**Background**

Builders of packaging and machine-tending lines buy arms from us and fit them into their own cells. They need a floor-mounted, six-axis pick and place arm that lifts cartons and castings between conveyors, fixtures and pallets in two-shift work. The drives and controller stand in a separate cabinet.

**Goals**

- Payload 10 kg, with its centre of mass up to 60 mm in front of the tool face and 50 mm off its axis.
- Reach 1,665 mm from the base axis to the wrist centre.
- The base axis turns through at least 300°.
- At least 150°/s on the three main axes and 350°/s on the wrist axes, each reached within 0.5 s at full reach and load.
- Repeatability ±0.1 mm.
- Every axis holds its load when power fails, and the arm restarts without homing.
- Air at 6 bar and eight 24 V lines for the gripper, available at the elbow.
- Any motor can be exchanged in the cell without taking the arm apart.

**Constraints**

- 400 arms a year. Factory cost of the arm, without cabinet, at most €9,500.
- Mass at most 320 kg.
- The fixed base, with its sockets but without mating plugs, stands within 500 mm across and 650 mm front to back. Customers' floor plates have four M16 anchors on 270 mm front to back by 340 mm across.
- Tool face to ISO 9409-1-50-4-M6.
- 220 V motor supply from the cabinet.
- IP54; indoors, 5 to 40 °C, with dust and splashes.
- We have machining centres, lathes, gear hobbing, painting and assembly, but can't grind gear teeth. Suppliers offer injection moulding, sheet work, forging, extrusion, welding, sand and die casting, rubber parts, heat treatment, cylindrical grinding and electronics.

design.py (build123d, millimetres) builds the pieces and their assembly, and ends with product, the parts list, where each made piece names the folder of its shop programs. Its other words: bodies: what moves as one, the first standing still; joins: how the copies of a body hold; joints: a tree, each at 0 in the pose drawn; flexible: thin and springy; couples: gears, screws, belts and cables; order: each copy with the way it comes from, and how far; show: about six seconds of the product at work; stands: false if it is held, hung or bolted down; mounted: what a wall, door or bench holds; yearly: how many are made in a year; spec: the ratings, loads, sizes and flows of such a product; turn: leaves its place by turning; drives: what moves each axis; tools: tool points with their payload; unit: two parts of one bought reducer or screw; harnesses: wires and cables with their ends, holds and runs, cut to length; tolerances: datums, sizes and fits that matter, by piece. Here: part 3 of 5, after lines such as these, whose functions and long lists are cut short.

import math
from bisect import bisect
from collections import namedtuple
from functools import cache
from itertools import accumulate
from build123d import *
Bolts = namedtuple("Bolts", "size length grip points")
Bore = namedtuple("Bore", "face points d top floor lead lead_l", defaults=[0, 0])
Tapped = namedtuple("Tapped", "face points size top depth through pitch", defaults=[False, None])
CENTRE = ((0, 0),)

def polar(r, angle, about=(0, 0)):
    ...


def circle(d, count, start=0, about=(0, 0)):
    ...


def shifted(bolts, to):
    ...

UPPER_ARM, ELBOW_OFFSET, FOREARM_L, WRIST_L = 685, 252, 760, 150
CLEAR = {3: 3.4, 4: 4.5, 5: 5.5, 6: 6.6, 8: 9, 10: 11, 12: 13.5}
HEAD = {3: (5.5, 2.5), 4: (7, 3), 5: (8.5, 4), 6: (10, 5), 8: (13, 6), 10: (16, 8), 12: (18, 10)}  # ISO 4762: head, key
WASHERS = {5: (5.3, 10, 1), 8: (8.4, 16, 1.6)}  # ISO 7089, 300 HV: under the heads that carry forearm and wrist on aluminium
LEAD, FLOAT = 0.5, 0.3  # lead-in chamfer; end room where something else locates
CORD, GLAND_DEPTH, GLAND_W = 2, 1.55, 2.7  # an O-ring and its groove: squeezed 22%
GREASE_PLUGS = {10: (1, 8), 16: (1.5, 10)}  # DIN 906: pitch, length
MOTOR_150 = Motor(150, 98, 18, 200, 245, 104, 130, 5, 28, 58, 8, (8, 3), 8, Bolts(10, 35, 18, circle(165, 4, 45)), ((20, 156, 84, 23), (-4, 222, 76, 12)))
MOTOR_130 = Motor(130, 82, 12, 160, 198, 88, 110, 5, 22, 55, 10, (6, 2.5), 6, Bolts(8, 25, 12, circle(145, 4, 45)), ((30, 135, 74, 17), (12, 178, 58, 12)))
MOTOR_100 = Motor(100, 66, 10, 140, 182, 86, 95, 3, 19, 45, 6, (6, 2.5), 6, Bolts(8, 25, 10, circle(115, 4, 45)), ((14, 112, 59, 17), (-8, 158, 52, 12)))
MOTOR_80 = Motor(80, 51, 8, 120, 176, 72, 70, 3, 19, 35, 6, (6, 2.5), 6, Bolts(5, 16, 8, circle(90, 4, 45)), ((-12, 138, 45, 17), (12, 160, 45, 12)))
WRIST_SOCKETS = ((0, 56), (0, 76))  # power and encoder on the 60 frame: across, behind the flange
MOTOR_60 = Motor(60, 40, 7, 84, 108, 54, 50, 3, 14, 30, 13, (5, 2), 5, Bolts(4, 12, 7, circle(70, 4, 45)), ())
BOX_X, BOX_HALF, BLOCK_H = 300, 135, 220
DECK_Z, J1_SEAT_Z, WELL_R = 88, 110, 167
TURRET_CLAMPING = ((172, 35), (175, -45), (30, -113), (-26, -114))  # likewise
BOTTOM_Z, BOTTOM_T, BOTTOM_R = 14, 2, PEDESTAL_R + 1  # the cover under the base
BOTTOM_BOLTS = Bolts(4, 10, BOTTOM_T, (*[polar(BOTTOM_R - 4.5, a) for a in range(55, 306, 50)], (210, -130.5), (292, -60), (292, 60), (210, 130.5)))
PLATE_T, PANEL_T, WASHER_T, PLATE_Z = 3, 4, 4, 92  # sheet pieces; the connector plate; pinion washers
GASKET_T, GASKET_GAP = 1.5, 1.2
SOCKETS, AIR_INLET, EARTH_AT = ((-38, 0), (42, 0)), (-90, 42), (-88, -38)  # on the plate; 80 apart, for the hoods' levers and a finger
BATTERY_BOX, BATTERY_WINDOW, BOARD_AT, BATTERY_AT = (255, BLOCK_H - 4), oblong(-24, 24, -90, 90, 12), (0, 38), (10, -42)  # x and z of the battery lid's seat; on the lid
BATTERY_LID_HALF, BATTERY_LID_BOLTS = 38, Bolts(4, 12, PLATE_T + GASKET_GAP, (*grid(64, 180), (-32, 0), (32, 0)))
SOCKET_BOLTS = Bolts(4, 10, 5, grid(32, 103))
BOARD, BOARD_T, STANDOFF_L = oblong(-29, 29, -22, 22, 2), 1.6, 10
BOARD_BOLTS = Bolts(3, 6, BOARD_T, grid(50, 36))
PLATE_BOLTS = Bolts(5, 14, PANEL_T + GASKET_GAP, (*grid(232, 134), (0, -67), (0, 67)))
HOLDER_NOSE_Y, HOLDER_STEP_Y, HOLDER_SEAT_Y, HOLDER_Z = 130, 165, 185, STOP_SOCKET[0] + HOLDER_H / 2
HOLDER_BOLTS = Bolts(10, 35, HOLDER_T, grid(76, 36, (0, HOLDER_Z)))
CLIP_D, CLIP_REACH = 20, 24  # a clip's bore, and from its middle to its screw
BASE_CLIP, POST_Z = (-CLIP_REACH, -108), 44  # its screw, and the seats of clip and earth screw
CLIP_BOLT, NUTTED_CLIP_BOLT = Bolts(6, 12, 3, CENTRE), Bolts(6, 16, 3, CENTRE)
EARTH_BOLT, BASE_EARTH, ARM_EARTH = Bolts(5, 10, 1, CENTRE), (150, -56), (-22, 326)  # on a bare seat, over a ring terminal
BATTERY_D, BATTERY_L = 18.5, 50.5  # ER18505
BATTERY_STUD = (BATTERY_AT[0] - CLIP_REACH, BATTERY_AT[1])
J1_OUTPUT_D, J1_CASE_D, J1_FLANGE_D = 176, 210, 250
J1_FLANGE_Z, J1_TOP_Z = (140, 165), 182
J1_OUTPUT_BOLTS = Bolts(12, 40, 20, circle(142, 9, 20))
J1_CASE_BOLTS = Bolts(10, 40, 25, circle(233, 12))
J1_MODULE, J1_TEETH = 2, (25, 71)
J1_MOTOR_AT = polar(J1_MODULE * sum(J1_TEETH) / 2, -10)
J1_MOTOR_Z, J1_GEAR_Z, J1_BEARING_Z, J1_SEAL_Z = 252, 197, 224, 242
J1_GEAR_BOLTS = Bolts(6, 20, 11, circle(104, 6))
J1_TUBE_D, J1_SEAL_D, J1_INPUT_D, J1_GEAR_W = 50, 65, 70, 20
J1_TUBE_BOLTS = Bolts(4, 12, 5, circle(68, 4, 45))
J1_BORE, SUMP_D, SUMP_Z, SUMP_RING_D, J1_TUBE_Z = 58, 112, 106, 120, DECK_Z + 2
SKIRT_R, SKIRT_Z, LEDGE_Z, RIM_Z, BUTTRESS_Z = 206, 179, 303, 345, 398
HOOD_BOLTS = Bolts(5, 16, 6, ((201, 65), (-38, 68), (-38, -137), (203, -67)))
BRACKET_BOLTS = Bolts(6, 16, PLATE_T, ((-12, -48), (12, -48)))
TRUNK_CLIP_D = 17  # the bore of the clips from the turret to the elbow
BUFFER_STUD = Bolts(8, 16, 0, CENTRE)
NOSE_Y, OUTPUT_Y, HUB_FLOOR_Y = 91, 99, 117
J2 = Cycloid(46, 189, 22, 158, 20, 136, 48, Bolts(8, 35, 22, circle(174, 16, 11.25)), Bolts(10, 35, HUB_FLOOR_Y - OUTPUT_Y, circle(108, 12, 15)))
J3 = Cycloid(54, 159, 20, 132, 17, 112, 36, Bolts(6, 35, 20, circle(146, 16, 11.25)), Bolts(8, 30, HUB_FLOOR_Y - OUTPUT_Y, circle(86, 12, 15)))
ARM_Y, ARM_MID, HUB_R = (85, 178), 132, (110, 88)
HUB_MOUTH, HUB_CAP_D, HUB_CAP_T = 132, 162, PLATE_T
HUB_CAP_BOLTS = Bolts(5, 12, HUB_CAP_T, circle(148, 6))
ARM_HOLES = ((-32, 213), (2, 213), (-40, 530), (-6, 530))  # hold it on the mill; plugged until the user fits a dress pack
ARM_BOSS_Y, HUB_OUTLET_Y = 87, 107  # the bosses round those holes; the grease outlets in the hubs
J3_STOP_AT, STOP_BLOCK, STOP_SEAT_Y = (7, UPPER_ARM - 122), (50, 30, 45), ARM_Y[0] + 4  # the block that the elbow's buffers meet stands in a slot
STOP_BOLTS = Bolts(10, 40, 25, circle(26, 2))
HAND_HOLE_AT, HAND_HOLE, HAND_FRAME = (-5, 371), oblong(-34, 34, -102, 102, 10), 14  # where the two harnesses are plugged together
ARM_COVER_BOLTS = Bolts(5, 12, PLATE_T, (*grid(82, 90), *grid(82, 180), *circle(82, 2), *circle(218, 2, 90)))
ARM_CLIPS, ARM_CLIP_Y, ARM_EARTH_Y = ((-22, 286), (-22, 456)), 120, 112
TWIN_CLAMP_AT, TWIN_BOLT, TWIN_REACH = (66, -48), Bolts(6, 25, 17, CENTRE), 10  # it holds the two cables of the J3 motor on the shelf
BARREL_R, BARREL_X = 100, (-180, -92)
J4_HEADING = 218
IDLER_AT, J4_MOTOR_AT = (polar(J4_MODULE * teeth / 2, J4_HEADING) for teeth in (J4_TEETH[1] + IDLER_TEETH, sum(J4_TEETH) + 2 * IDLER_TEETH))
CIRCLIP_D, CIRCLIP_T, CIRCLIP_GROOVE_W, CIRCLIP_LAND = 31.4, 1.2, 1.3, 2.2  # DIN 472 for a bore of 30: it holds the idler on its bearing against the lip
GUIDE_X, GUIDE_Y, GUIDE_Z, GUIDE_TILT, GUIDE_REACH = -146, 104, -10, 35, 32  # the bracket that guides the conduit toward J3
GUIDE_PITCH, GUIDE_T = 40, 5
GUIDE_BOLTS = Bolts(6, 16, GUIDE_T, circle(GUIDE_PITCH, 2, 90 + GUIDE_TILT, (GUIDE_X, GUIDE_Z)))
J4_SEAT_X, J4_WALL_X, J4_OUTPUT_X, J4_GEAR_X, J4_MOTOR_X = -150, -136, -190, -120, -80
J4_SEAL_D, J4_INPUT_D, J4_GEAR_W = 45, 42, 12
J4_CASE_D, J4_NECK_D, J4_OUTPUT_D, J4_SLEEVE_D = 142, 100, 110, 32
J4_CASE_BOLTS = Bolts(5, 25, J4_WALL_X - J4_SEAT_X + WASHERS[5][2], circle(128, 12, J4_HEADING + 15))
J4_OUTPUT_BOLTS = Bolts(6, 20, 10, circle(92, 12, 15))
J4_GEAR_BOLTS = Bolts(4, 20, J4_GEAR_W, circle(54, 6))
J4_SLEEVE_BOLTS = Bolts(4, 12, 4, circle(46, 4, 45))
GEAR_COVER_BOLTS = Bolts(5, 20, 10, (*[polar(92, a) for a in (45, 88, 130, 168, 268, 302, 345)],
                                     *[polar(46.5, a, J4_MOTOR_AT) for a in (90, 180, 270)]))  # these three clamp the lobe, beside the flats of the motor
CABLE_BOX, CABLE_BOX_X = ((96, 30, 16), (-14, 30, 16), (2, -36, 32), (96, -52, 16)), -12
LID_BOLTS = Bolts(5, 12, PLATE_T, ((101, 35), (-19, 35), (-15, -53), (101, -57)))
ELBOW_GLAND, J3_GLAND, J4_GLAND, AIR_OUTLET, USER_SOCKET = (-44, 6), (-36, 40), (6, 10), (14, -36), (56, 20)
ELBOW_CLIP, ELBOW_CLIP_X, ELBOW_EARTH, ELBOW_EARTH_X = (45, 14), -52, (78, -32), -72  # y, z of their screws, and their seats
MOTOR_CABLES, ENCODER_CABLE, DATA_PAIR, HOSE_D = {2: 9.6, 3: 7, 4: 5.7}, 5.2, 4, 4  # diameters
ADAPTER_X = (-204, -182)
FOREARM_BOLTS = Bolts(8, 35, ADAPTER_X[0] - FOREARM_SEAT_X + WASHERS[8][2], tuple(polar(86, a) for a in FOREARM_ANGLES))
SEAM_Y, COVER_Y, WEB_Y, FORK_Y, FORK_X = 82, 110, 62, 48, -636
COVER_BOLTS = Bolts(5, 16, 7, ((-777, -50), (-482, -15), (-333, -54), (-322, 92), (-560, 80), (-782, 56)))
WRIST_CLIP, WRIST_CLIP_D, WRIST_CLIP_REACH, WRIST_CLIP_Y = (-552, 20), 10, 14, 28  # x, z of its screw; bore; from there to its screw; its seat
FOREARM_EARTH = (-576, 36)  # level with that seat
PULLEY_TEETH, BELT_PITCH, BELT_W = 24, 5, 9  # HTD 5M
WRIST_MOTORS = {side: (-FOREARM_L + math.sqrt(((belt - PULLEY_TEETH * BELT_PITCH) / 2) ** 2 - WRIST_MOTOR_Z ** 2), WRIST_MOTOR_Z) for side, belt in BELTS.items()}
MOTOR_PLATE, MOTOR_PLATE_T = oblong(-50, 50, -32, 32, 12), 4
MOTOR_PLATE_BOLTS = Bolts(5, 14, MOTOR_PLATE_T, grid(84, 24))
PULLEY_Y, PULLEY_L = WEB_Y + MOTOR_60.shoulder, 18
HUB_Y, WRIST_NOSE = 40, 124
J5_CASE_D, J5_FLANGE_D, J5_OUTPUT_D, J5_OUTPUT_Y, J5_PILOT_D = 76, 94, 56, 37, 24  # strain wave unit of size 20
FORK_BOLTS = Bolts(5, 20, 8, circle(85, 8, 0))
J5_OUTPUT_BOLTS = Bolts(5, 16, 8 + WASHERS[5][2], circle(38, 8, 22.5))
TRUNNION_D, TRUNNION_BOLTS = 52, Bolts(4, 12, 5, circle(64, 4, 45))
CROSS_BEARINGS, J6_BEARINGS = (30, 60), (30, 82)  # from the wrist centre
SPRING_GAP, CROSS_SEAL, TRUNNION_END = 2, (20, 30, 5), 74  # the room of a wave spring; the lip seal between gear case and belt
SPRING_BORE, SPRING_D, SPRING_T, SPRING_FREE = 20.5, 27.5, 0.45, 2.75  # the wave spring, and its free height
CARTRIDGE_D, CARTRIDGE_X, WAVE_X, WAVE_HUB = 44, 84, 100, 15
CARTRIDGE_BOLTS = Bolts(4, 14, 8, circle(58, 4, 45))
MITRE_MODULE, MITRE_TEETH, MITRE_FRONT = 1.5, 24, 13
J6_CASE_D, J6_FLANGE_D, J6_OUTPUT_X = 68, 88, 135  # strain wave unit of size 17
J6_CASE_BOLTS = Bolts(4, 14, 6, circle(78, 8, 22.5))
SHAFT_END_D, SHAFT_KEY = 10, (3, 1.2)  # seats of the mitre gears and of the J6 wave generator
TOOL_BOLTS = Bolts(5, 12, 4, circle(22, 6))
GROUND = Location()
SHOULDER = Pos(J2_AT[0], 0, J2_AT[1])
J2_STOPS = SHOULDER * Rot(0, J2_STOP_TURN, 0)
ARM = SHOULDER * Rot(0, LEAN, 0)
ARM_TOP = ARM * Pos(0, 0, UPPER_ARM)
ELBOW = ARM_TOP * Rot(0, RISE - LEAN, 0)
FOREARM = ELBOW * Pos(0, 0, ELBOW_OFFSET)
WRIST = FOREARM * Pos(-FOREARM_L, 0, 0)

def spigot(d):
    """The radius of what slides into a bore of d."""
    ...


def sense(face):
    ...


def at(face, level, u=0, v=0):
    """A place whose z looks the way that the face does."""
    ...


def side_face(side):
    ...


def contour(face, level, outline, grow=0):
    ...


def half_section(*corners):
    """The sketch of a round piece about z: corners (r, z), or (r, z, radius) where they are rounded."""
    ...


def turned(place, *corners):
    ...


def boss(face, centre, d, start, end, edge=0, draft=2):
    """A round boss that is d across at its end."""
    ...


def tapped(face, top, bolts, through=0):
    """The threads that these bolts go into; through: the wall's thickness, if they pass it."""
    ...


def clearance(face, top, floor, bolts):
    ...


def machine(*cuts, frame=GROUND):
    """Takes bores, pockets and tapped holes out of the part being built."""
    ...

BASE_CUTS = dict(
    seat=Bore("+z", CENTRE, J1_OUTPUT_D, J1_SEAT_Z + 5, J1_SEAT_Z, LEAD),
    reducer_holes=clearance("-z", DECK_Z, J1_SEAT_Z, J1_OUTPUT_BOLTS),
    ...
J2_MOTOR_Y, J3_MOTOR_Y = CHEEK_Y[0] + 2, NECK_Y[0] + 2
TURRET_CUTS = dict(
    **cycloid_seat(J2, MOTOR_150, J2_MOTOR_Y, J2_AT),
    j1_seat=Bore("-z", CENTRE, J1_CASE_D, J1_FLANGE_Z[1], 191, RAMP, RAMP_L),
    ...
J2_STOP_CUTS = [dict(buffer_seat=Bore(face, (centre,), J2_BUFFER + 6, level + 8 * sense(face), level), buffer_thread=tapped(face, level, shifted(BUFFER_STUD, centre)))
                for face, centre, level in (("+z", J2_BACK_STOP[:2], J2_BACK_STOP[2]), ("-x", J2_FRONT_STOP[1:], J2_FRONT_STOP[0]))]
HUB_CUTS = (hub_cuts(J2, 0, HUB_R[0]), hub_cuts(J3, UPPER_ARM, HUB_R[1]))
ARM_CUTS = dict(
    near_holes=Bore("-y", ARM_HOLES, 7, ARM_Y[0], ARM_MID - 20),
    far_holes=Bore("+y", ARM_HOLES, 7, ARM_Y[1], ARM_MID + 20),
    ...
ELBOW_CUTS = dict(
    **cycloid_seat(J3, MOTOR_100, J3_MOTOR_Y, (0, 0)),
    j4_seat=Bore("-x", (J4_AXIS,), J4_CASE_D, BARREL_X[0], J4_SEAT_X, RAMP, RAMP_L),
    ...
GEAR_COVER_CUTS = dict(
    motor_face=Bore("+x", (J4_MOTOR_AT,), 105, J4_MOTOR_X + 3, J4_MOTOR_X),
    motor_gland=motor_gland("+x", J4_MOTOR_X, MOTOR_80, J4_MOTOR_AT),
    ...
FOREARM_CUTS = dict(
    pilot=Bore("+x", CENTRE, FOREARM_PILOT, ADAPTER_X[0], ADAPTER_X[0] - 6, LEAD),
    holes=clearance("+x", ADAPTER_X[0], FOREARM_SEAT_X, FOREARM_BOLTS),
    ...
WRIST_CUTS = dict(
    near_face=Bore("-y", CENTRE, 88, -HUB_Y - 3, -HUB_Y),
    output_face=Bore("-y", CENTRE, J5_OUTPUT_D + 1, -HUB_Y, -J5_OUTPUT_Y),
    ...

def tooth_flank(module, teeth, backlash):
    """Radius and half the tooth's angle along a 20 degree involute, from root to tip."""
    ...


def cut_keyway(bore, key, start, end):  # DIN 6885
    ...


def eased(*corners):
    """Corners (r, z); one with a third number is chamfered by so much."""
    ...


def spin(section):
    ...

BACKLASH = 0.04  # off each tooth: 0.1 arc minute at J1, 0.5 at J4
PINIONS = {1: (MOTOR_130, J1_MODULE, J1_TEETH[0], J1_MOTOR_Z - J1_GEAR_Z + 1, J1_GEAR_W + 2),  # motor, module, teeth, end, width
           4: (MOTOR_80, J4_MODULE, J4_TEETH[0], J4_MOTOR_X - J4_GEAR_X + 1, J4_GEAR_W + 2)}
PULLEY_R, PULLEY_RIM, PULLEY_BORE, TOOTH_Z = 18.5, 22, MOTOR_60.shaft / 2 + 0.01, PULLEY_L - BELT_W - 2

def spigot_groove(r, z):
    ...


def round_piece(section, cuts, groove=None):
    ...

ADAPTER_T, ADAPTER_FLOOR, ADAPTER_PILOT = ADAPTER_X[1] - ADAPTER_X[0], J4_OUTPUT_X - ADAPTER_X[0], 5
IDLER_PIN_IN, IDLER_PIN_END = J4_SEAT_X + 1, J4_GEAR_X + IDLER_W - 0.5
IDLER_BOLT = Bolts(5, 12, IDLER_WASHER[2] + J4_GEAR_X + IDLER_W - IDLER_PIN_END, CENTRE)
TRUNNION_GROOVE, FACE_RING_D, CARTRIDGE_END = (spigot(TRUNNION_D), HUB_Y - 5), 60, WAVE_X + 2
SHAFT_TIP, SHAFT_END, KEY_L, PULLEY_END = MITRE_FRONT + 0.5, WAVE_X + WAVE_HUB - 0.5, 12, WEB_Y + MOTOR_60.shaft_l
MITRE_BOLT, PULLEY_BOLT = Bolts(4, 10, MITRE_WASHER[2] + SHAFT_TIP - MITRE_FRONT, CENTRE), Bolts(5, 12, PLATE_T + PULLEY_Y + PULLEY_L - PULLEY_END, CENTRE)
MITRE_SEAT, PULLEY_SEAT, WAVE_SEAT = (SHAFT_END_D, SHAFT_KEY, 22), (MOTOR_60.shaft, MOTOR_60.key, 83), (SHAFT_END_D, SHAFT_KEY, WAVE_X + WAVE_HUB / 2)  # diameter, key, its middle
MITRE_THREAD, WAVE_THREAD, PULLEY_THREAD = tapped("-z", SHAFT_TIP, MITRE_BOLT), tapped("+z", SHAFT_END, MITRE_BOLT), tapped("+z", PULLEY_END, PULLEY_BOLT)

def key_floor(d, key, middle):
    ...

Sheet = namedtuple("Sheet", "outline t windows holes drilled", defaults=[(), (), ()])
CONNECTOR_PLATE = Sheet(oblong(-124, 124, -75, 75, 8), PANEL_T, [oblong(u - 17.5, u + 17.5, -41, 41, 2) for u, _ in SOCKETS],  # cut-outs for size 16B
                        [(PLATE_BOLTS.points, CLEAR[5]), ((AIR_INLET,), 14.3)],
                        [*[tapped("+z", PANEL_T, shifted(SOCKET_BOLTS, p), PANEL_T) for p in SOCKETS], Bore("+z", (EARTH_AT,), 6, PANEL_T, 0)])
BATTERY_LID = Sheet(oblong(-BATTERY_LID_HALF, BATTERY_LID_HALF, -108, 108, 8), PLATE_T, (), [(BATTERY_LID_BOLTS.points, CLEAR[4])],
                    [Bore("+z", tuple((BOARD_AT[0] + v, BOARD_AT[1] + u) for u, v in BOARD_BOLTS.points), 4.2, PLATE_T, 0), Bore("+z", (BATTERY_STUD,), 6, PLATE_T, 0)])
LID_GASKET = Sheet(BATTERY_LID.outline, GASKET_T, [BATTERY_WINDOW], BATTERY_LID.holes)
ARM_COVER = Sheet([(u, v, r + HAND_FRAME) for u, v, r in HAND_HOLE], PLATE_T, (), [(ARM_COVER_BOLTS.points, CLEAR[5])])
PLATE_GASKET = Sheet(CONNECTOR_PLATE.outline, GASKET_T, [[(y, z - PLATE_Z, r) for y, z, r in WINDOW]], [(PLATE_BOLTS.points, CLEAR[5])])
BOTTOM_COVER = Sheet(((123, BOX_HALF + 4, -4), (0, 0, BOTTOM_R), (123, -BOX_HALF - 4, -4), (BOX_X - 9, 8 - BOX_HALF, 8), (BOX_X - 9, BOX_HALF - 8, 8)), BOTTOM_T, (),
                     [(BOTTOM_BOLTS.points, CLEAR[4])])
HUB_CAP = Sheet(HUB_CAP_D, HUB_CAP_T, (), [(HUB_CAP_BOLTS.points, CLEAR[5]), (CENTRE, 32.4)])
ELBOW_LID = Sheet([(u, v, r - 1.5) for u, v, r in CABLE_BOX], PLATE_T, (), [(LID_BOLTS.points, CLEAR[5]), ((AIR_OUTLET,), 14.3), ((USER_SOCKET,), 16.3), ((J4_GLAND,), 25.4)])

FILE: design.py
WRIST_MOTOR_PLATE = Sheet(MOTOR_PLATE, MOTOR_PLATE_T, [((u + 2, v, CLEAR[5] / 2), (u - 2, v, CLEAR[5] / 2)) for u, v in MOTOR_PLATE_BOLTS.points],
                          [(CENTRE, MOTOR_60.pilot + 0.3)], [tapped("+z", MOTOR_PLATE_T, MOTOR_60.bolts, MOTOR_PLATE_T)])  # the slots tension the belt
PULLEY_FLANGE = Sheet(2 * PULLEY_RIM, PLATE_T, (), [(CENTRE, CLEAR[5])])
PINION_WASHER = Sheet(30, WASHER_T, (), [(CENTRE, CLEAR[6])])


def flat_piece(sheet):
    with BuildPart() as piece:
        with BuildSketch():
            if isinstance(sheet.outline, int):
                Circle(sheet.outline / 2)
            else:
                add(Face(contour("+z", 0, sheet.outline)))
            for window in sheet.windows:
                add(Face(contour("+z", 0, window)), mode=Mode.SUBTRACT)
            for points, d in sheet.holes:
                with Locations(*points):
                    Circle(d / 2, mode=Mode.SUBTRACT)
        extrude(amount=sheet.t)
        if sheet.drilled:
            machine(*sheet.drilled)
    return piece.part


def make_connector_plate():
    return flat_piece(CONNECTOR_PLATE)


def make_plate_gasket():
    return flat_piece(PLATE_GASKET)


def make_battery_lid():
    return flat_piece(BATTERY_LID)


def make_lid_gasket():
    return flat_piece(LID_GASKET)


def make_arm_cover():
    return flat_piece(ARM_COVER)


def make_bottom_cover():
    return flat_piece(BOTTOM_COVER)


def make_hub_cap():
    return flat_piece(HUB_CAP)


def make_elbow_lid():
    return flat_piece(ELBOW_LID)


def make_motor_plate():
    return flat_piece(WRIST_MOTOR_PLATE)


def make_pulley_flange():
    return flat_piece(PULLEY_FLANGE)


def make_pinion_washer():
    return flat_piece(PINION_WASHER)


# angle brackets: the foot lies on z = 0 toward -x, the upright's outer face is x = 0; the inside radius is the thickness
Angle = namedtuple("Angle", "t foot upright y0 y1 holes clip")
CORNER_R, CLIP_BACK, BRACKET_BACK = 6, CLIP_D / 2 + CLIP_BOLT.grip, J1_TUBE_D / 2 + 1
CABLE_BRACKET = Angle(PLATE_T, 33, 163, -26, 22, BRACKET_BOLTS._replace(points=[(y + BRACKET_BACK, -x) for x, y in BRACKET_BOLTS.points]), (-18, 153))  # tall, to lengthen the twist of J1
CONDUIT_BRACKET = Angle(GUIDE_T, 50, 176, -35, 35, GUIDE_BOLTS._replace(points=circle(GUIDE_PITCH, 2, 90, (-GUIDE_REACH, 0))), (-22, 116))


def clip_hole(angle):
    return clearance("+x", 0, -angle.t, shifted(CLIP_BOLT, angle.clip))


def angle_piece(angle):
    with BuildPart() as bracket:
        extrude(half_section((-angle.foot, 0), (0, 0, 2 * angle.t), (0, angle.upright), (-angle.t, angle.upright), (-angle.t, angle.t, angle.t),
                             (-angle.foot, angle.t)).moved(Pos(0, angle.y0, 0)), angle.y1 - angle.y0, (0, 1, 0))
        fillet(bracket.edges().filter_by(Axis.Z).group_by(Axis.X)[0] + bracket.edges().filter_by(Axis.X).group_by(Axis.Z)[-1], CORNER_R)
        machine(clearance("+z", angle.t, 0, angle.holes), clip_hole(angle))
    return bracket.part


def make_cable_bracket():
    return angle_piece(CABLE_BRACKET)


def make_conduit_bracket():
    return angle_piece(CONDUIT_BRACKET)


def make_battery_board():
    return flat_piece(Sheet(BOARD, BOARD_T, (), [(BOARD_BOLTS.points, 3.2)]))

# ================================================================ servo motors: flange on z = 0, shaft along +z, sockets toward +x
def make_motor(m):
    groove = HEAD[m.bolts.size][0] + 3
    with BuildPart() as motor:
        for start, end, shrink in ((0, m.flange, 0), (m.flange, 0.68 * m.body, 3), (0.68 * m.body, m.body, 0)):  # flange, stator, brake
            with BuildSketch(Plane.XY.offset(-start)):
                Rectangle(m.frame - shrink, m.frame - shrink)
                Circle(m.corner, mode=Mode.INTERSECT)
                if start:
                    with Locations(*[(x + math.copysign(groove / 2, x), y + math.copysign(groove / 2, y)) for x, y in m.bolts.points]):
                        RectangleRounded(2 * groove, 2 * groove, groove / 2, mode=Mode.SUBTRACT)
            extrude(amount=start - end)
        spin([(0, -m.body), (m.cap / 2, -m.body), (m.cap / 2 - 1, -m.length, m.cap / 12), (0, -m.length)])  # encoder cap
        spin(eased((0, 0), (spigot(m.pilot), 0), (spigot(m.pilot), m.pilot_h, LEAD), (0, m.pilot_h)))
        for across, behind, out, d in m.sockets:
            add(boss("+x", (across, -behind), d, 15, out, draft=0))
        for across, behind in () if m.sockets else WRIST_SOCKETS:
            with Locations((m.frame / 2 - 4, across, -behind)):
                Box(10, 18, 14)
        machine(clearance("+z", 0, -m.flange, m.bolts), Bore("+z", CENTRE, m.shaft + 6.1, m.pilot_h, -0.9 * m.body))
        machine(Bore("+z", CENTRE, m.frame / 2 + 1, -m.flange - 9.9, -0.6 * m.body - 0.1))
    return motor.part


PLUG_GRIP, PLUG_TAIL = 8, 26


def make_plug(d):
    """An angled plug on a socket's thread d; the cable leaves toward +y."""
    with BuildPart() as plug:
        spin(eased((d / 2, -PLUG_GRIP), (d / 2 + 2.5, -PLUG_GRIP, LEAD), (d / 2 + 2.5, 3, LEAD), (d / 2, 3), (d / 2, d + 3, 3), (0, d + 3), (0, 0), (d / 2, 0)))
        add(boss("+y", (0, d / 2 + 3), d - 4, 0, PLUG_TAIL, 1, 0))
    return plug.part


def shaft_thread(m):
    return Tapped("+z", CENTRE, m.end_screw, m.shaft_l, 2.5 * m.end_screw)


def make_rotor(m):
    journal, drum = m.shaft / 2 + 3, m.frame / 4
    with BuildPart() as rotor:
        spin(eased((0, -0.88 * m.body), (journal, -0.88 * m.body), (journal, -0.6 * m.body), (drum, -0.6 * m.body), (drum, -m.flange - 10), (journal, -m.flange - 10),
                   (journal, m.shoulder), (m.shaft / 2, m.shoulder), (m.shaft / 2, m.shaft_l, LEAD), (0, m.shaft_l)))
        with BuildSketch(key_floor(m.shaft, m.key, (m.shoulder + m.shaft_l) / 2)):
            SlotOverall(m.shaft_l - m.shoulder - 5, m.key[0] - 0.02)
        extrude(amount=m.key[0])
        machine(shaft_thread(m))
    return rotor.part


# ================================================================ reducers, bought
def face_groove(bore, z, looks=1):
    return [(r, z + looks * level) for level, r in spigot_groove(0, (bore + CORD) / 2)][::-looks]


def race(r, low, high, gap=0, depth=3):
    """Where a unit's fixed and moving parts run in each other, from low to high."""
    r, a, b = r + gap, low + (high - low) / 3 + gap, high - (high - low) / 3 - gap
    return [(r, low), (r, a), (r - depth, a), (r - depth, b), (r, b), (r, high)]


RUN = 0.05
J1_OUTPUT_CUTS = dict(base=tapped("-z", J1_SEAT_Z, J1_OUTPUT_BOLTS))
J1_INPUT_CUTS = dict(gear=tapped("+z", J1_GEAR_Z, J1_GEAR_BOLTS, 13))
J1_RING_Z = J1_FLANGE_Z[1] + 8


def make_j1_case():
    (low, high), r = J1_FLANGE_Z, spigot(J1_CASE_D)
    return round_piece(eased((r, 120, 1), (r, low), (J1_FLANGE_D / 2, low, 1), (J1_FLANGE_D / 2, high, 1), (r, high), *spigot_groove(r, J1_RING_Z), (r, J1_TOP_Z, 1),
                             *race(spigot(J1_OUTPUT_D), 120, J1_TOP_Z, RUN)[::-1]), dict(holes=clearance("+z", high, low, J1_CASE_BOLTS)))


def make_j1_output():
    r = spigot(J1_OUTPUT_D)
    return round_piece(eased((J1_BORE / 2, J1_SEAT_Z, LEAD), *face_groove(SUMP_RING_D, J1_SEAT_Z, -1), (r, J1_SEAT_Z, LEAD), *race(r, 120, J1_TOP_Z)[1:],
                             *race(40, 150, J1_TOP_Z, RUN)[:0:-1], (40 + RUN, 148), (J1_BORE / 2, 148)), J1_OUTPUT_CUTS)


def make_j1_input():
    pilot = spigot(J1_INPUT_D)
    return round_piece(eased((28, 150), *race(40, 150, J1_TOP_Z)[:-1], (40, J1_GEAR_Z - 13), (60, J1_GEAR_Z - 13), (60, J1_GEAR_Z), (pilot, J1_GEAR_Z), (pilot, J1_GEAR_Z + 4, LEAD),
                             (28, J1_GEAR_Z + 4)), J1_INPUT_CUTS)


def make_cycloid_case(u):
    r, rim, back = spigot(u.case_d), u.flange_d / 2, u.seat - u.spigot
    return round_piece(eased((r, back, 1), *spigot_groove(r, u.seat - 8), (r, u.seat), (rim, u.seat, 1), (rim, u.seat + u.flange_t, LEAD), (r, u.seat + u.flange_t), (r, NOSE_Y, 1),
                             *race(spigot(u.output_d), back, NOSE_Y, RUN)[::-1]), dict(holes=clearance("-z", u.seat, u.seat + u.flange_t, u.case_bolts)))


SUN_D = 24


def cycloid_threads(u):
    return tapped("+z", OUTPUT_Y, u.output_bolts)


def make_cycloid_output(u):
    r, back = spigot(u.output_d), u.seat - u.spigot
    return round_piece(eased((u.bore / 2, back, 1), *race(r, back, NOSE_Y)[:-1], (r, OUTPUT_Y, LEAD), *face_groove(FACE_RING_D, OUTPUT_Y), (SUN_D / 2 + 0.2, OUTPUT_Y), (SUN_D / 2 + 0.2, 72, 1), (u.bore / 2, 72)),
                       dict(arm=cycloid_threads(u)))


SUN_GRIP = 14


def make_cycloid_input(m, motor_y):
    hub, end, seat, head = m.shaft / 2 + 7, NOSE_Y - motor_y, m.shaft_l + SUN_GRIP, HEAD[m.end_screw][0] / 2 + 1
    with BuildPart() as gear:
        spin(eased((m.shaft / 2 + 0.01, m.shoulder, LEAD), (hub, m.shoulder), (hub, m.shaft_l + 10, 2), (SUN_D / 2, m.shaft_l + 10), (SUN_D / 2, end, 1), (head, end), (head, seat),
                   (CLEAR[m.end_screw] / 2, seat), (CLEAR[m.end_screw] / 2, m.shaft_l + 1), (m.shaft / 2 + 0.01, m.shaft_l + 1)))
        cut_keyway(m.shaft, m.key, m.shoulder, m.shaft_l + 1)
    return gear.part


J4_CASE_THREADS, J4_OUTPUT_THREADS, J4_INPUT_THREADS = tapped("+z", J4_SEAT_X, J4_CASE_BOLTS), tapped("-z", J4_OUTPUT_X, J4_OUTPUT_BOLTS), tapped("+z", J4_GEAR_X, J4_GEAR_BOLTS)
J4_RING_X = J4_SEAT_X - 8  # outside the circle of screws


def make_j4_case():
    r, neck = spigot(J4_CASE_D), J4_NECK_D / 2
    return round_piece(eased((r, -178, 1), *spigot_groove(r, J4_RING_X), (r, J4_SEAT_X, LEAD), (neck, J4_SEAT_X), (neck, -138, LEAD), *race(26, -156, -138, RUN)[::-1],
                             (55 + RUN, -156), *race(55, -178, -158, RUN)[-2::-1]), dict(housing=J4_CASE_THREADS))


def make_j4_output():
    r = spigot(J4_OUTPUT_D)
    return round_piece(eased((18, J4_OUTPUT_X), *face_groove(FACE_RING_D, J4_OUTPUT_X, -1),
                             (r, J4_OUTPUT_X, LEAD), *race(r, -178, -158)[1:], (26.2, -158), (26.2, -180), (18, -180)), dict(flange=J4_OUTPUT_THREADS))


def make_j4_input():
    pilot = spigot(J4_INPUT_D)
    return round_piece(eased((18, -179), (26, -179), *race(26, -156, -138)[1:-1], (26, -135), (32, -135), (32, J4_GEAR_X), (pilot, J4_GEAR_X), (pilot, J4_GEAR_X + 7, LEAD),
                             (18, J4_GEAR_X + 7)), dict(gear=J4_INPUT_THREADS))


J5_RING_D, J6_RING_X = 48, WRIST_NOSE - 6
J5_OUTPUT_THREADS, J6_OUTPUT_THREADS = tapped("-z", J5_OUTPUT_Y, J5_OUTPUT_BOLTS), tapped("+z", J6_OUTPUT_X, TOOL_BOLTS)
J6_CASE_THREADS = tapped("-z", CARTRIDGE_END, CARTRIDGE_BOLTS)


def make_j5_case():
    r, top = spigot(J5_CASE_D), WEB_Y + FORK_BOLTS.grip
    return round_piece(eased((r, 43, LEAD), (r, WEB_Y), (J5_FLANGE_D / 2, WEB_Y), (J5_FLANGE_D / 2, top, LEAD), *race(12, 61, top, RUN)[::-1], (28 + RUN, 61),
                             *race(28, 43, 60, RUN)[-2::-1]), dict(holes=clearance("+z", top, WEB_Y, FORK_BOLTS)))


def make_j5_output():
    r = spigot(J5_OUTPUT_D)
    return round_piece(eased((0, J5_OUTPUT_Y - 5), (spigot(J5_PILOT_D), J5_OUTPUT_Y - 5, 1), (spigot(J5_PILOT_D), J5_OUTPUT_Y), *face_groove(J5_RING_D, J5_OUTPUT_Y, -1),
                             (r, J5_OUTPUT_Y, LEAD), *race(r, 43, 60)[1:], (23.2, 60), (23.2, 51), (0, 51)), dict(wrist=J5_OUTPUT_THREADS))


def make_j5_input():
    r = MOTOR_60.shaft / 2
    with BuildPart() as shaft:
        spin(eased((0, 52), (23, 52), (23, 59), (12, 59), *race(12, 61, WEB_Y + FORK_BOLTS.grip)[1:-1], (12, PULLEY_Y), (r, PULLEY_Y), (r, PULLEY_END, LEAD), (0, PULLEY_END)))
        with BuildSketch(key_floor(*PULLEY_SEAT)):
            SlotOverall(KEY_L, MOTOR_60.key[0] - 0.02)
        extrude(amount=MOTOR_60.key[0])
        machine(PULLEY_THREAD)
    return shaft.part


def make_j6_case():
    r, top = spigot(J6_CASE_D), J6_OUTPUT_X - 1
    return round_piece(eased((CARTRIDGE_D / 2, CARTRIDGE_END), (r, CARTRIDGE_END, LEAD), *spigot_groove(r, J6_RING_X), (r, WRIST_NOSE), (J6_FLANGE_D / 2, WRIST_NOSE), (J6_FLANGE_D / 2, top, LEAD), *race(25, 108, top, RUN)[:0:-1],
                             (25 + RUN, 107), (CARTRIDGE_D / 2, 107)),
                       dict(holes=clearance("+z", top, WRIST_NOSE, J6_CASE_BOLTS), heads=Bore("+z", J6_CASE_BOLTS.points, 7.6, top, WRIST_NOSE + J6_CASE_BOLTS.grip), housing=J6_CASE_THREADS))


def make_j6_output():
    return round_piece(eased((0, 122), (20.2, 122), (20.2, 108), *race(25, 108, J6_OUTPUT_X - 1)[:-1], (25, J6_OUTPUT_X), (spigot(12), J6_OUTPUT_X),
                             (spigot(12), J6_OUTPUT_X + 3, LEAD), (0, J6_OUTPUT_X + 3)), dict(tool=J6_OUTPUT_THREADS))


def make_j6_input():
    with BuildPart() as wave:
        spin(eased((SHAFT_END_D / 2, WAVE_X, LEAD), (10, WAVE_X), (10, 109), (20, 109), (20, 121), (8, 121), (8, WAVE_X + WAVE_HUB), (SHAFT_END_D / 2, WAVE_X + WAVE_HUB)))
        cut_keyway(SHAFT_END_D, SHAFT_KEY, WAVE_X, WAVE_X + WAVE_HUB)
    return wave.part


# ================================================================ other bought parts
def make_mitre_gear():
    """The apex of its cones is the origin; the spiral teeth are drawn straight"""
    r, slant = MITRE_MODULE * MITRE_TEETH / 2, math.sqrt(0.5)
    virtual = MITRE_TEETH / slant
    flank = [(radius * math.cos(math.pi / virtual - a) - r / slant, radius * math.sin(math.pi / virtual - a)) for radius, a in tooth_flank(MITRE_MODULE, virtual, BACKLASH)]
    flank.append((flank[-1][0] + 0.4, flank[-1][1] + 0.25))
    gap = [Vector(r + h * slant, w, r - h * slant) for h, w in flank + [(h, -w) for h, w in flank[::-1]]]
    tip, heel = (r + MITRE_MODULE * slant, r - MITRE_MODULE * slant), J6_BEARINGS[0]
    with BuildPart() as gear:
        spin([(SHAFT_END_D / 2, MITRE_FRONT), (tip[0] * MITRE_FRONT / tip[1], MITRE_FRONT), tip, (r - 3, r + 3), (9.5, r + 3), (9.5, heel), (SHAFT_END_D / 2, heel)])
        cutter = Solid.make_loft([Wire.make_polygon([p * share for p in gap]) for share in (0.62, 1.1)], True)
        with PolarLocations(0, MITRE_TEETH):
            add(cutter, mode=Mode.SUBTRACT)
        cut_keyway(SHAFT_END_D, SHAFT_KEY, MITRE_FRONT, heel)
    return gear.part


def make_belt(length):
    span = (length - PULLEY_TEETH * BELT_PITCH) / 2
    with BuildPart() as belt:
        with BuildSketch():
            SlotCenterToCenter(span, 2 * PULLEY_R + 3.4)
            SlotCenterToCenter(span, 2 * PULLEY_R, mode=Mode.SUBTRACT)
            with GridLocations(BELT_PITCH, 2 * PULLEY_R - 1, int(span / BELT_PITCH) - 4, 2):
                Circle(1.5)
        extrude(amount=BELT_W)
    return belt.part


@cache
def make_screw(size, length):
    head, key = HEAD[size]
    with BuildPart() as screw:
        spin(eased((0, -length), (size / 2, -length, min(0.12 * size, 0.6)), (size / 2, 0), (head / 2, 0), (head / 2, size, size / 10), (0, size)))
        with BuildSketch(Plane.XY.offset(size)):
            RegularPolygon(key / 2, 6, major_radius=False)
        extrude(amount=-0.55 * size, mode=Mode.SUBTRACT)
    return screw.part


def make_ring(bore, outside, width, edge=0):
    ease = (edge,) * bool(edge)
    return round_piece(eased((bore / 2, 0), (outside / 2, 0, *ease), (outside / 2, width, *ease), (bore / 2, width)), {})


def make_bearing(bore, outside, width):
    """Inner ring, and outer ring with shields and the balls that run in the inner ring's groove."""
    between, groove = bore / 2 + 0.16 * (outside - bore), (outside - bore) / 20
    return (round_piece([(bore / 2, 0), *race(between, 0, width, 0, groove), (bore / 2, width)], {}),
            round_piece(eased((outside / 2, 0, 0.3), (outside / 2, width, 0.3), *race(between, 0, width, RUN, groove)[::-1]), {}))


def make_wave_spring(waves=3):
    """As it sits."""
    rise = SPRING_GAP + 0.2 - SPRING_T
    rims = [Edge.make_spline([Vector(*polar(r, a), rise * (1 + math.cos(math.radians(waves * a))) / 2 - 0.1) for a in range(0, 360, 15)], periodic=True) for r in (SPRING_BORE / 2, SPRING_D / 2)]
    with BuildPart() as spring:
        add(Solid.extrude(Face.make_surface_from_curves(*rims), (0, 0, SPRING_T)))
    return spring.part


def make_lip_seal(shaft, outside, width):
    r, rim = shaft / 2, (outside + 0.2) / 2  # the rubber case is oversize
    return round_piece([(r + 0.6, 0), (rim, 0), (rim, width), (rim - 1.5, width), (rim - 1.5, 1.8), (r + 2.2, 1.8), (r + 2.2, width - 1), (r + 0.6, width - 1), (r - 0.25, width - 2.2)], {})


def make_o_ring(bore, cord=CORD):
    with BuildPart() as ring:
        Torus((bore + cord) / 2, cord / 2)
    return ring.part


def make_spigot_ring(d):
    """As it lies, stretched, in the groove of a spigot for a bore of d."""
    return make_o_ring(2 * (spigot(d) - GLAND_DEPTH))


def make_circlip():
    eyes = [polar(CIRCLIP_D / 2 - 2.7, side * 24) for side in (-1, 1)]
    with BuildPart() as circlip:
        with BuildSketch():
            Circle(CIRCLIP_D / 2)
            with Locations((0.7, 0)):
                Circle(CIRCLIP_D / 2 - 2.3, mode=Mode.SUBTRACT)
            Rectangle(CIRCLIP_D, 2 * eyes[1][1], align=(Align.MIN, Align.CENTER), mode=Mode.SUBTRACT)
            with Locations(*eyes):
                Circle(2.2)
                Circle(1, mode=Mode.SUBTRACT)
        extrude(amount=CIRCLIP_T)
    return circlip.part


def make_key(width):
    with BuildPart() as key:
        with BuildSketch():
            SlotOverall(KEY_L, width)
        extrude(amount=width)
    return key.part


def hex_fitting(section, across, start, height, bore=0):
    with BuildPart() as fitting:
        with BuildSketch(Plane.XY.offset(start)):
            RegularPolygon(across / 2, 6, major_radius=False)
        extrude(amount=height)
        if section:
            spin(section)
        if bore:
            Cylinder(bore / 2, 200, mode=Mode.SUBTRACT)
    return fitting.part


def make_nut(size, across, height):
    return hex_fitting((), across, 0, height, size)


def make_lock_nut():
    return hex_fitting([(0, 0), (4.7, 0), (4.7, 5.2), (4, 7), (0, 7)], 10, 0, 5.2, 6)


FITTING_STEM, FITTING_BEND, FITTING_L, GLAND_L, USER_SOCKET_BACK = 15, 35, 32, 26, 12


def round_bend(angle):
    """A place on the middle line of a curved conduit fitting."""
    return Pos(FITTING_BEND, 0, FITTING_STEM) * Rot(0, angle, 0) * Pos(-FITTING_BEND, 0, 0)


def make_conduit_fitting(angle, conduit):
    """It curves toward +x; its mouth locks on the conduit, and the insert in its thread squeezes the wires."""
    with BuildPart() as fitting:
        add(hex_fitting([(0, -10), (16, -10), (16, 0), (18, 0), (18, FITTING_STEM), (11.5, FITTING_STEM), (11.5, 8), (0, 8)], 40, 0, 7, TRUNK_CLIP_D))
        with BuildSketch(Plane.XY.offset(FITTING_STEM)):
            Circle(15)
            Circle(11.5, mode=Mode.SUBTRACT)
        revolve(axis=Axis((FITTING_BEND, 0, FITTING_STEM), (0, 1, 0)), revolution_arc=angle)
        add(turned(round_bend(angle), (11.5, 0), (conduit / 2 + 4, 0), (conduit / 2 + 4, FITTING_L, 2), (conduit / 2, FITTING_L), (conduit / 2, 12), (11.5, 12)))
    return fitting.part


def gland_ways(n):
    """Where the motor cable and the encoder cable pass a two-hole insert: x and diameter."""
    return (ENCODER_CABLE / 2 + 1, MOTOR_CABLES[n]), (-MOTOR_CABLES[n] / 2 - 1, ENCODER_CABLE)


def make_gland(n):
    with BuildPart() as gland:
        add(hex_fitting([(0, -9), (12.5, -9), (12.5, 7), (14, 7), (14, GLAND_L, 4), (0, GLAND_L)], 29, 0, 5))
        machine(*[Bore("+z", ((x, 0),), d, GLAND_L, -9) for x, d in gland_ways(n)])
    return gland.part


def make_twin_clamp():
    with BuildPart() as clamp:
        with BuildSketch():
            RectangleRounded(2 * TWIN_REACH + 14, 16, 2)
        extrude(amount=TWIN_BOLT.grip)
        machine(clearance("+z", TWIN_BOLT.grip, 0, TWIN_BOLT),
                *[Bore("+y", ((x, TWIN_BOLT.grip / 2),), d, 8, -8) for x, d in ((TWIN_REACH, MOTOR_CABLES[3]), (-TWIN_REACH, ENCODER_CABLE))])
    return clamp.part


def make_user_socket():  # IEC 61076-2-101, M12 A-coded
    with BuildPart() as socket:
        add(hex_fitting([(0, -USER_SOCKET_BACK), (8, -USER_SOCKET_BACK), (8, 2), (7.5, 2), (7.5, 13, 1), (0, 13)], 19, 0, 4))
        add(make_ring(8.2, 11, 8).moved(Pos(0, 0, 5)), mode=Mode.SUBTRACT)
        machine(Bore("+z", (*CENTRE, *circle(5.5, 7)), 0.9, 13, 7))
    return socket.part


def make_air_fitting(length):
    with BuildPart() as fitting:
        add(hex_fitting([(0, -16), (7, -16), (7, 0), (8, 0), (8, 10), (11, 10), (11, length, 2), (0, length)], 19, 0, 7))
        machine(Bore("+z", CENTRE, 6, length, -6), Bore("-z", circle(HOSE_D + 1, 2), HOSE_D, -16, -4))
    return fitting.part


def make_grease_plug(size):
    length = GREASE_PLUGS[size][1]
    with BuildPart() as plug:
        spin(eased((0, -length), (size / 2, -length, LEAD), (size / 2, 0), (0, 0)))
        with BuildSketch():
            RegularPolygon(size / 4, 6, major_radius=False)
        extrude(amount=-length / 2, mode=Mode.SUBTRACT)
    return plug.part


def make_hole_plug():
    return round_piece([(0, 0), (3.7, 0), (3.4, -1.6), (3.7, -1.7), (3.4, -3.3), (3.7, -3.4), (3.2, -5), (0, -5)], {})


def make_buffer(d):
    r, stud = BUFFER_STUD.size / 2, BUFFER_STUD.length
    return round_piece([(0, -stud), (r, -stud), (r, 0), (d / 2, 0), (d / 2, d, 3), (0, d)], {})


def make_clip(bore=CLIP_D, reach=CLIP_REACH):
    """Its screw stands on the origin; the loop lies toward +x with its axis along y."""
    t = CLIP_BOLT.grip
    with BuildPart() as clip:
        with BuildSketch(Plane.XZ):
            with Locations((-8, 0)):
                Rectangle(reach + 9, t, align=Align.MIN)
            with Locations((reach, bore / 2 + t)):
                Circle(bore / 2 + t - 0.2)
                Circle(bore / 2, mode=Mode.SUBTRACT)
        extrude(amount=7.5, both=True)
        machine(clearance("+z", t, 0, CLIP_BOLT))
    return clip.part


SOCKET_BACK = 14


def make_socket():
    with BuildPart() as socket:
        for w, h, start, end in ((43, 113, 0, SOCKET_BOLTS.grip), (40, 92, 0, 27), (34, 78, -SOCKET_BACK, 0)):
            with BuildSketch(Plane.XY.offset(start)):
                RectangleRounded(w, h, 4)
            extrude(amount=end - start)
        with BuildSketch(Plane.XY.offset(27)):
            RectangleRounded(34, 84, 2)
            RectangleRounded(27, 64, 2, mode=Mode.SUBTRACT)
            with GridLocations(6, 6, 4, 10):
                Rectangle(2.5, 2.5)
        extrude(amount=-12, mode=Mode.SUBTRACT)
        with Locations(*[(0, y, 16) for y in (-30, 30)]):
            Cylinder(3.5, 48, rotation=(0, 90, 0))  # pins for the locking levers
        machine(clearance("+z", SOCKET_BOLTS.grip, 0, SOCKET_BOLTS))
    return socket.part


# ================================================================ where things sit
def up(z, turn=0):
    return Pos(0, 0, z) * Rot(0, 0, turn)


def heading(centre):
    return math.degrees(math.atan2(centre[1], centre[0]))


def on_cut(frame, cut):
    return [frame * at(cut.face, cut.top, *p) for p in cut.points]


OVER = Rot(180, 0, 0)
J2_LINE, J3_LINE, J3_OUT, J4_LINE = SHOULDER * at("+y", 0), ELBOW * at("+y", 0), ARM_TOP * at("+y", 0), FOREARM * at("+x", 0)
J2_OUT, J5_LINE, CROSS_LINE, J6_LINE = ARM * at("+y", 0), WRIST * at("-y", 0), WRIST * at("+y", 0), WRIST * at("-x", 0)
J6_SHAFT = J6_LINE * up(0, 180 / MITRE_TEETH)
J4_FLANGE, TOOL = J4_LINE * up(ADAPTER_X[0]), J6_LINE * up(J6_OUTPUT_X)
J1_TUBE, J4_TUBE = up(J1_TUBE_Z), J4_FLANGE * up(-ADAPTER_PILOT)
MOTOR_PLATES = [FOREARM * at(side_face(side), side * WEB_Y, *WRIST_MOTORS[side]) for side in (-1, 1)]
MOTORS = {1: at("-z", J1_MOTOR_Z, *J1_MOTOR_AT) * up(0, 90), 2: J2_LINE * up(J2_MOTOR_Y), 3: J3_LINE * up(J3_MOTOR_Y),
          4: FOREARM * at("-x", J4_MOTOR_X, *J4_MOTOR_AT), 5: MOTOR_PLATES[0] * up(0, 180), 6: MOTOR_PLATES[1] * up(0, 180)}
FRAMES = {1: MOTOR_130, 2: MOTOR_150, 3: MOTOR_100, 4: MOTOR_80, 5: MOTOR_60, 6: MOTOR_60}
ROTORS = {**MOTORS, 1: MOTORS[1] * up(0, 90 + 180 / J1_TEETH[0] - heading(J1_MOTOR_AT)), 4: MOTORS[4] * up(0, -J4_HEADING)}
MOTOR_PLUGS = {n: [MOTORS[n] * at("+x", out, across, -behind) * up(0, turn) for across, behind, out, _ in FRAMES[n].sockets] for n, turn in {1: -90, 2: 0, 3: 90, 4: 90}.items()}
PLUG_NAMES = {1: ("Power plug-1", "Encoder plug-1"), 2: ("Large power plug-1", "Encoder plug-2"), 3: ("Power plug-2", "Encoder plug-3"), 4: ("Power plug-3", "Encoder plug-4")}
J1_INPUT, J4_INPUT = up(0, heading(J1_MOTOR_AT)), J4_LINE * up(0, J4_HEADING)
IDLER = J4_LINE * Pos(*IDLER_AT) * up(0, J4_HEADING)
PULLEYS = [MOTORS[5] * up(MOTOR_60.shoulder), J5_LINE * up(PULLEY_Y), MOTORS[6] * up(MOTOR_60.shoulder), CROSS_LINE * up(PULLEY_Y)]
BELT_PLACES = {side: FOREARM * at(side_face(side), side * (PULLEY_Y + 8), (x - FOREARM_L) / 2, z / 2) * up(0, -side * heading((x + FOREARM_L, z))) for side, (x, z) in WRIST_MOTORS.items()}
SHAFT_BEARINGS = [line * up(z) for line, levels in ((CROSS_LINE, CROSS_BEARINGS), (J6_LINE, J6_BEARINGS)) for z in levels]
PLATE = at("+x", BOX_X + GASKET_GAP, 0, PLATE_Z)
LID = FOREARM * at("+x", CABLE_BOX_X)
HUB_CAPS = [line * up(ARM_Y[1]) for line in (J2_OUT, J3_OUT)]
BRACKET = Pos(0, -BRACKET_BACK) * up(J1_MOTOR_Z, 90)
BOX_LID = at("+z", BATTERY_BOX[1] + GASKET_GAP, BATTERY_BOX[0], 0)
BOARD_PLACE = BOX_LID * Pos(*BOARD_AT, PLATE_T - STANDOFF_L) * OVER * up(0, 90)
ARM_COVER_PLACE, STOP_BLOCK_PLACE = ARM * at("+y", ARM_Y[1], *HAND_HOLE_AT), ARM * at("-y", STOP_SEAT_Y, *J3_STOP_AT)
CLIPS = [on_cut(GROUND, BASE_CUTS["clip_thread"])[0], on_cut(BRACKET, clip_hole(CABLE_BRACKET))[0]]
TRUNK_CLIPS = [on_cut(GROUND, TURRET_CUTS["bracket_threads"])[0] * up(PLATE_T, 200), *on_cut(ARM, ARM_CUTS["clip_threads"])]
TWIN_CLAMP = on_cut(ELBOW, ELBOW_CUTS["clamp_thread"])[0]
BATTERY_CLIP = BOX_LID * Pos(*BATTERY_STUD) * OVER
GUIDE = FOREARM * at("+y", GUIDE_Y, GUIDE_X, GUIDE_Z) * up(0, 180 - GUIDE_TILT) * Pos(GUIDE_REACH, 0, 0)
CONDUIT_CLIP = GUIDE * at("-x", -GUIDE_T, *CONDUIT_BRACKET.clip) * up(0, -90)
FOREARM_CLIPS = [on_cut(FOREARM, cuts["clip_thread"])[0] * up(0, -90) for cuts in (FOREARM_CUTS, GEAR_COVER_CUTS)]
BATTERY = BATTERY_CLIP * at("+y", -BATTERY_L / 2, CLIP_REACH, BATTERY_D / 2 + CLIP_BOLT.grip)
LOCK_NUTS = [PLATE * Pos(*EARTH_AT, -EARTH_BOLT.grip) * OVER, BATTERY_CLIP * up(CLIP_BOLT.grip), CLIPS[1] * up(-PLATE_T) * OVER, CONDUIT_CLIP * up(-GUIDE_T) * OVER]
SUNK = up(CORD / 2 - GLAND_DEPTH)  # an O-ring in a face groove
BUFFERS, SMALL_BUFFERS = [on_cut(J2_STOPS, cuts["buffer_thread"])[0] for cuts in J2_STOP_CUTS], on_cut(ELBOW, ELBOW_CUTS["buffer_threads"])
FITTING_ANGLES = (45, 90, 90, 90)
FITTINGS = [place * up(0, -turn) for place, turn in zip((*on_cut(GROUND, TURRET_CUTS["gland_thread"]), *[cap * up(HUB_CAP_T) for cap in HUB_CAPS],
                                                         *on_cut(FOREARM, GEAR_COVER_CUTS["gland_thread"])), (115, 75, 20, 70))]
GLANDS = {2: on_cut(GROUND, TURRET_CUTS["cable_thread"])[0] * up(0, -90), 3: on_cut(FOREARM, GEAR_COVER_CUTS["cable_thread"])[0] * up(0, -90), 4: LID * Pos(*J4_GLAND, PLATE_T) * up(0, 225)}
USER_SOCKET_PLACE = LID * Pos(*USER_SOCKET, PLATE_T)
AIR_FITTINGS = [PLATE * Pos(*AIR_INLET, PANEL_T), LID * Pos(*AIR_OUTLET, PLATE_T)]
PLUGS = [*on_cut(GROUND, TURRET_CUTS["j1_grease_thread"]), *on_cut(GROUND, TURRET_CUTS["j2_grease_thread"]), *[on_cut(ARM, cuts["outlet_thread"])[0] for cuts in HUB_CUTS],
         *on_cut(ELBOW, ELBOW_CUTS["j3_grease_thread"]), *on_cut(FOREARM, GEAR_COVER_CUTS["j4_grease_thread"]),
         *on_cut(WRIST, WRIST_CUTS["filler_thread"]), *on_cut(WRIST, WRIST_CUTS["outlet_thread"])]
HOLE_PLUGS = [*on_cut(GROUND, BASE_CUTS["clamping"]), *[at("-z", SKIRT_Z, *p) for p in TURRET_CLAMPING[:2]],  # the J1 reducer's flange shuts the turret's other two
              *[ARM * at(face, level, *p) for face, level in (("-y", ARM_BOSS_Y), ("+y", 172)) for p in ARM_HOLES]]

# each set of screws: the body that carries it, its bolts, and the frame, face and level of the threads
# All are of class 12.9; those that bear on aluminium or go into it are tightened as 8.8: M4 3, M5 6, M6 10 and M8 25 N m.
# They go in with threadlocker, which also seals the through threads and is not drawn
SCREWS = {
    "base clip": ("base", CLIP_BOLT, CLIPS[0], "+z", 0),
    "base earth": ("base", shifted(EARTH_BOLT, BASE_EARTH), GROUND, "-z", POST_Z),

    "plate": ("base", PLATE_BOLTS, PLATE, "+z", -GASKET_GAP),
    "bottom": ("base", BOTTOM_BOLTS, GROUND, "-z", BOTTOM_Z),
    "power socket": ("base", shifted(SOCKET_BOLTS, SOCKETS[0]), PLATE, "+z", PANEL_T),
    "signal socket": ("base", shifted(SOCKET_BOLTS, SOCKETS[1]), PLATE, "+z", PANEL_T),
    "board": ("base", BOARD_BOLTS, BOARD_PLACE, "+z", 0),
    "battery lid": ("base", BATTERY_LID_BOLTS, BOX_LID, "+z", -GASKET_GAP),
    "J1 output": ("base", J1_OUTPUT_BOLTS, GROUND, "-z", J1_SEAT_Z),
    "J1 tube": ("base", J1_TUBE_BOLTS, GROUND, "-z", J1_TUBE_Z),
    "J1 stop": ("base", HOLDER_BOLTS, GROUND, "+y", HOLDER_SEAT_Y),
    "J1 gear": ("J1 input", J1_GEAR_BOLTS, J1_INPUT, "+z", J1_GEAR_Z),
    "J1 pinion": ("J1 rotor", Bolts(6, 16, WASHER_T, CENTRE), ROTORS[1], "+z", PINIONS[1][3]),
    "J1 case": ("turret", J1_CASE_BOLTS, GROUND, "-z", J1_FLANGE_Z[1]),
    "J1 motor": ("turret", MOTOR_130.bolts, MOTORS[1], "-z", 0),
    "bracket": ("turret", BRACKET_BOLTS._replace(points=BRACKET_BOLTS.points[1:]), GROUND, "+z", J1_MOTOR_Z),
    "turret clip": ("turret", NUTTED_CLIP_BOLT, CLIPS[1], "+z", 0),
    "trunk clip 1": ("turret", NUTTED_CLIP_BOLT, TRUNK_CLIPS[0], "+z", 0),
    **{f"trunk clip {k + 1}": ("upper arm", CLIP_BOLT, TRUNK_CLIPS[k], "+z", 0) for k in (1, 2)},
    "hood": ("turret", HOOD_BOLTS, GROUND, "+z", RIM_Z),
    "J2 case": ("turret", J2.case_bolts, J2_LINE, "+z", J2.seat),
    "J2 motor": ("turret", MOTOR_150.bolts, MOTORS[2], "-z", 0),
    "J2 input": ("J2 rotor", Bolts(8, 30, SUN_GRIP, CENTRE), MOTORS[2], "+z", MOTOR_150.shaft_l),
    "J2 output": ("upper arm", J2.output_bolts, J2_OUT, "+z", OUTPUT_Y),
    "J3 output": ("upper arm", J3.output_bolts, J3_OUT, "+z", OUTPUT_Y),
    "J3 stop": ("upper arm", STOP_BOLTS, STOP_BLOCK_PLACE, "+z", 0),
    "arm cover": ("upper arm", ARM_COVER_BOLTS, ARM_COVER_PLACE, "+z", 0),
    "arm earth": ("upper arm", shifted(EARTH_BOLT, ARM_EARTH), ARM, "+y", ARM_EARTH_Y),
    "J2 cap": ("upper arm", HUB_CAP_BOLTS, HUB_CAPS[0], "+z", 0),
    "J3 cap": ("upper arm", HUB_CAP_BOLTS, HUB_CAPS[1], "+z", 0),
    "J3 case": ("elbow", J3.case_bolts, J3_LINE, "+z", J3.seat),
    "J3 motor": ("elbow", MOTOR_100.bolts, MOTORS[3], "-z", 0),
    "J3 input": ("J3 rotor", Bolts(6, 25, SUN_GRIP, CENTRE), MOTORS[3], "+z", MOTOR_100.shaft_l),
    "J4 case": ("elbow", J4_CASE_BOLTS, J4_LINE, "+z", J4_SEAT_X),
    "gear cover": ("elbow", GEAR_COVER_BOLTS, FOREARM, "+x", BARREL_X[1]),
    "J4 motor": ("elbow", MOTOR_80.bolts, MOTORS[4], "-z", 0),
    "guide": ("elbow", GUIDE_BOLTS, FOREARM, "+y", GUIDE_Y),
    "conduit clip": ("elbow", NUTTED_CLIP_BOLT, CONDUIT_CLIP, "+z", 0),
    "elbow clip": ("elbow", CLIP_BOLT, FOREARM_CLIPS[1], "+z", 0),
    "elbow earth": ("elbow", shifted(EARTH_BOLT, ELBOW_EARTH), FOREARM, "+x", ELBOW_EARTH_X),
    "twin clamp": ("elbow", TWIN_BOLT, TWIN_CLAMP, "+z", 0),
    "lid": ("elbow", LID_BOLTS, LID, "+z", 0),
    "J4 gear": ("J4 input", J4_GEAR_BOLTS, J4_INPUT, "+z", J4_GEAR_X),
    "idler": ("elbow", IDLER_BOLT, IDLER, "+z", IDLER_PIN_END),
    "J4 pinion": ("J4 rotor", Bolts(6, 20, WASHER_T, CENTRE), ROTORS[4], "+z", PINIONS[4][3]),
    "J4 output": ("forearm", J4_OUTPUT_BOLTS, J4_LINE, "-z", J4_OUTPUT_X),
    "J4 tube": ("forearm", J4_SLEEVE_BOLTS, J4_FLANGE, "-z", -ADAPTER_PILOT),
    "forearm": ("forearm", FOREARM_BOLTS, J4_FLANGE, "-z", 0),
    "forearm earth": ("forearm", shifted(EARTH_BOLT, FOREARM_EARTH), FOREARM, "-y", WRIST_CLIP_Y),
    "forearm clip": ("forearm", CLIP_BOLT, FOREARM_CLIPS[0], "+z", 0),
    "J5 case": ("forearm", FORK_BOLTS, J5_LINE, "+z", WEB_Y),
    "support": ("forearm", FORK_BOLTS, CROSS_LINE, "+z", WEB_Y),
    "J5 motor": ("forearm", MOTOR_60.bolts, MOTORS[5], "-z", 0),
    "J6 motor": ("forearm", MOTOR_60.bolts, MOTORS[6], "-z", 0),
    "J5 plate": ("forearm", MOTOR_PLATE_BOLTS, MOTOR_PLATES[0], "+z", 0),
    "J6 plate": ("forearm", MOTOR_PLATE_BOLTS, MOTOR_PLATES[1], "+z", 0),
    "near cover": ("forearm", COVER_BOLTS, FOREARM, "-y", -SEAM_Y),
    "far cover": ("forearm", COVER_BOLTS, FOREARM, "+y", SEAM_Y),
    **{f"pulley {k + 1}": (body, PULLEY_BOLT, PULLEYS[k], "+z", PULLEY_END - PULLEY_Y) for k, body in enumerate(("J5 rotor", "J5 input", "J6 rotor", "cross shaft"))},
    "J5 output": ("wrist", J5_OUTPUT_BOLTS, J5_LINE, "-z", J5_OUTPUT_Y),
    "trunnion": ("wrist", TRUNNION_BOLTS, CROSS_LINE, "+z", HUB_Y),
    "J6 case": ("wrist", J6_CASE_BOLTS, J6_LINE, "+z", WRIST_NOSE),
    "J6 housing": ("wrist", CARTRIDGE_BOLTS, J6_LINE, "-z", CARTRIDGE_END),
    "mitre 1": ("cross shaft", MITRE_BOLT, CROSS_LINE, "-z", SHAFT_TIP),
    "mitre 2": ("J6 input", MITRE_BOLT, J6_LINE, "-z", SHAFT_TIP),
    "wave generator": ("J6 input", MITRE_BOLT, J6_LINE, "+z", SHAFT_END),
    "tool": ("flange", TOOL_BOLTS, TOOL, "+z", 0),
}
SCREW_PLACES, SCREW_NAMES, WASHER_PLACES, WASHER_NAMES = {}, {}, {size: [] for size in WASHERS}, {}
for purpose, (_, bolts, frame, face, level) in SCREWS.items():
    places = SCREW_PLACES.setdefault(bolts[:2], [])
    SCREW_NAMES[purpose] = [f"Screw M{bolts.size}x{bolts.length}-{len(places) + k + 1}" for k in range(len(bolts.points))]
    places += [frame * at(face, level + sense(face) * bolts.grip, *p) for p in bolts.points]
    if purpose in ("J4 case", "forearm", "J5 output"):
        washers = WASHER_PLACES[bolts.size]
        WASHER_NAMES[purpose] = [f"Washer M{bolts.size}-{len(washers) + k + 1}" for k in range(len(bolts.points))]
        washers += [place * up(-WASHERS[bolts.size][2]) for place in places[-len(bolts.points):]]


def each(places, piece):
    return [place * piece for place in places]


def screws(size, length):
    return each(SCREW_PLACES[size, length], make_screw(size, length))
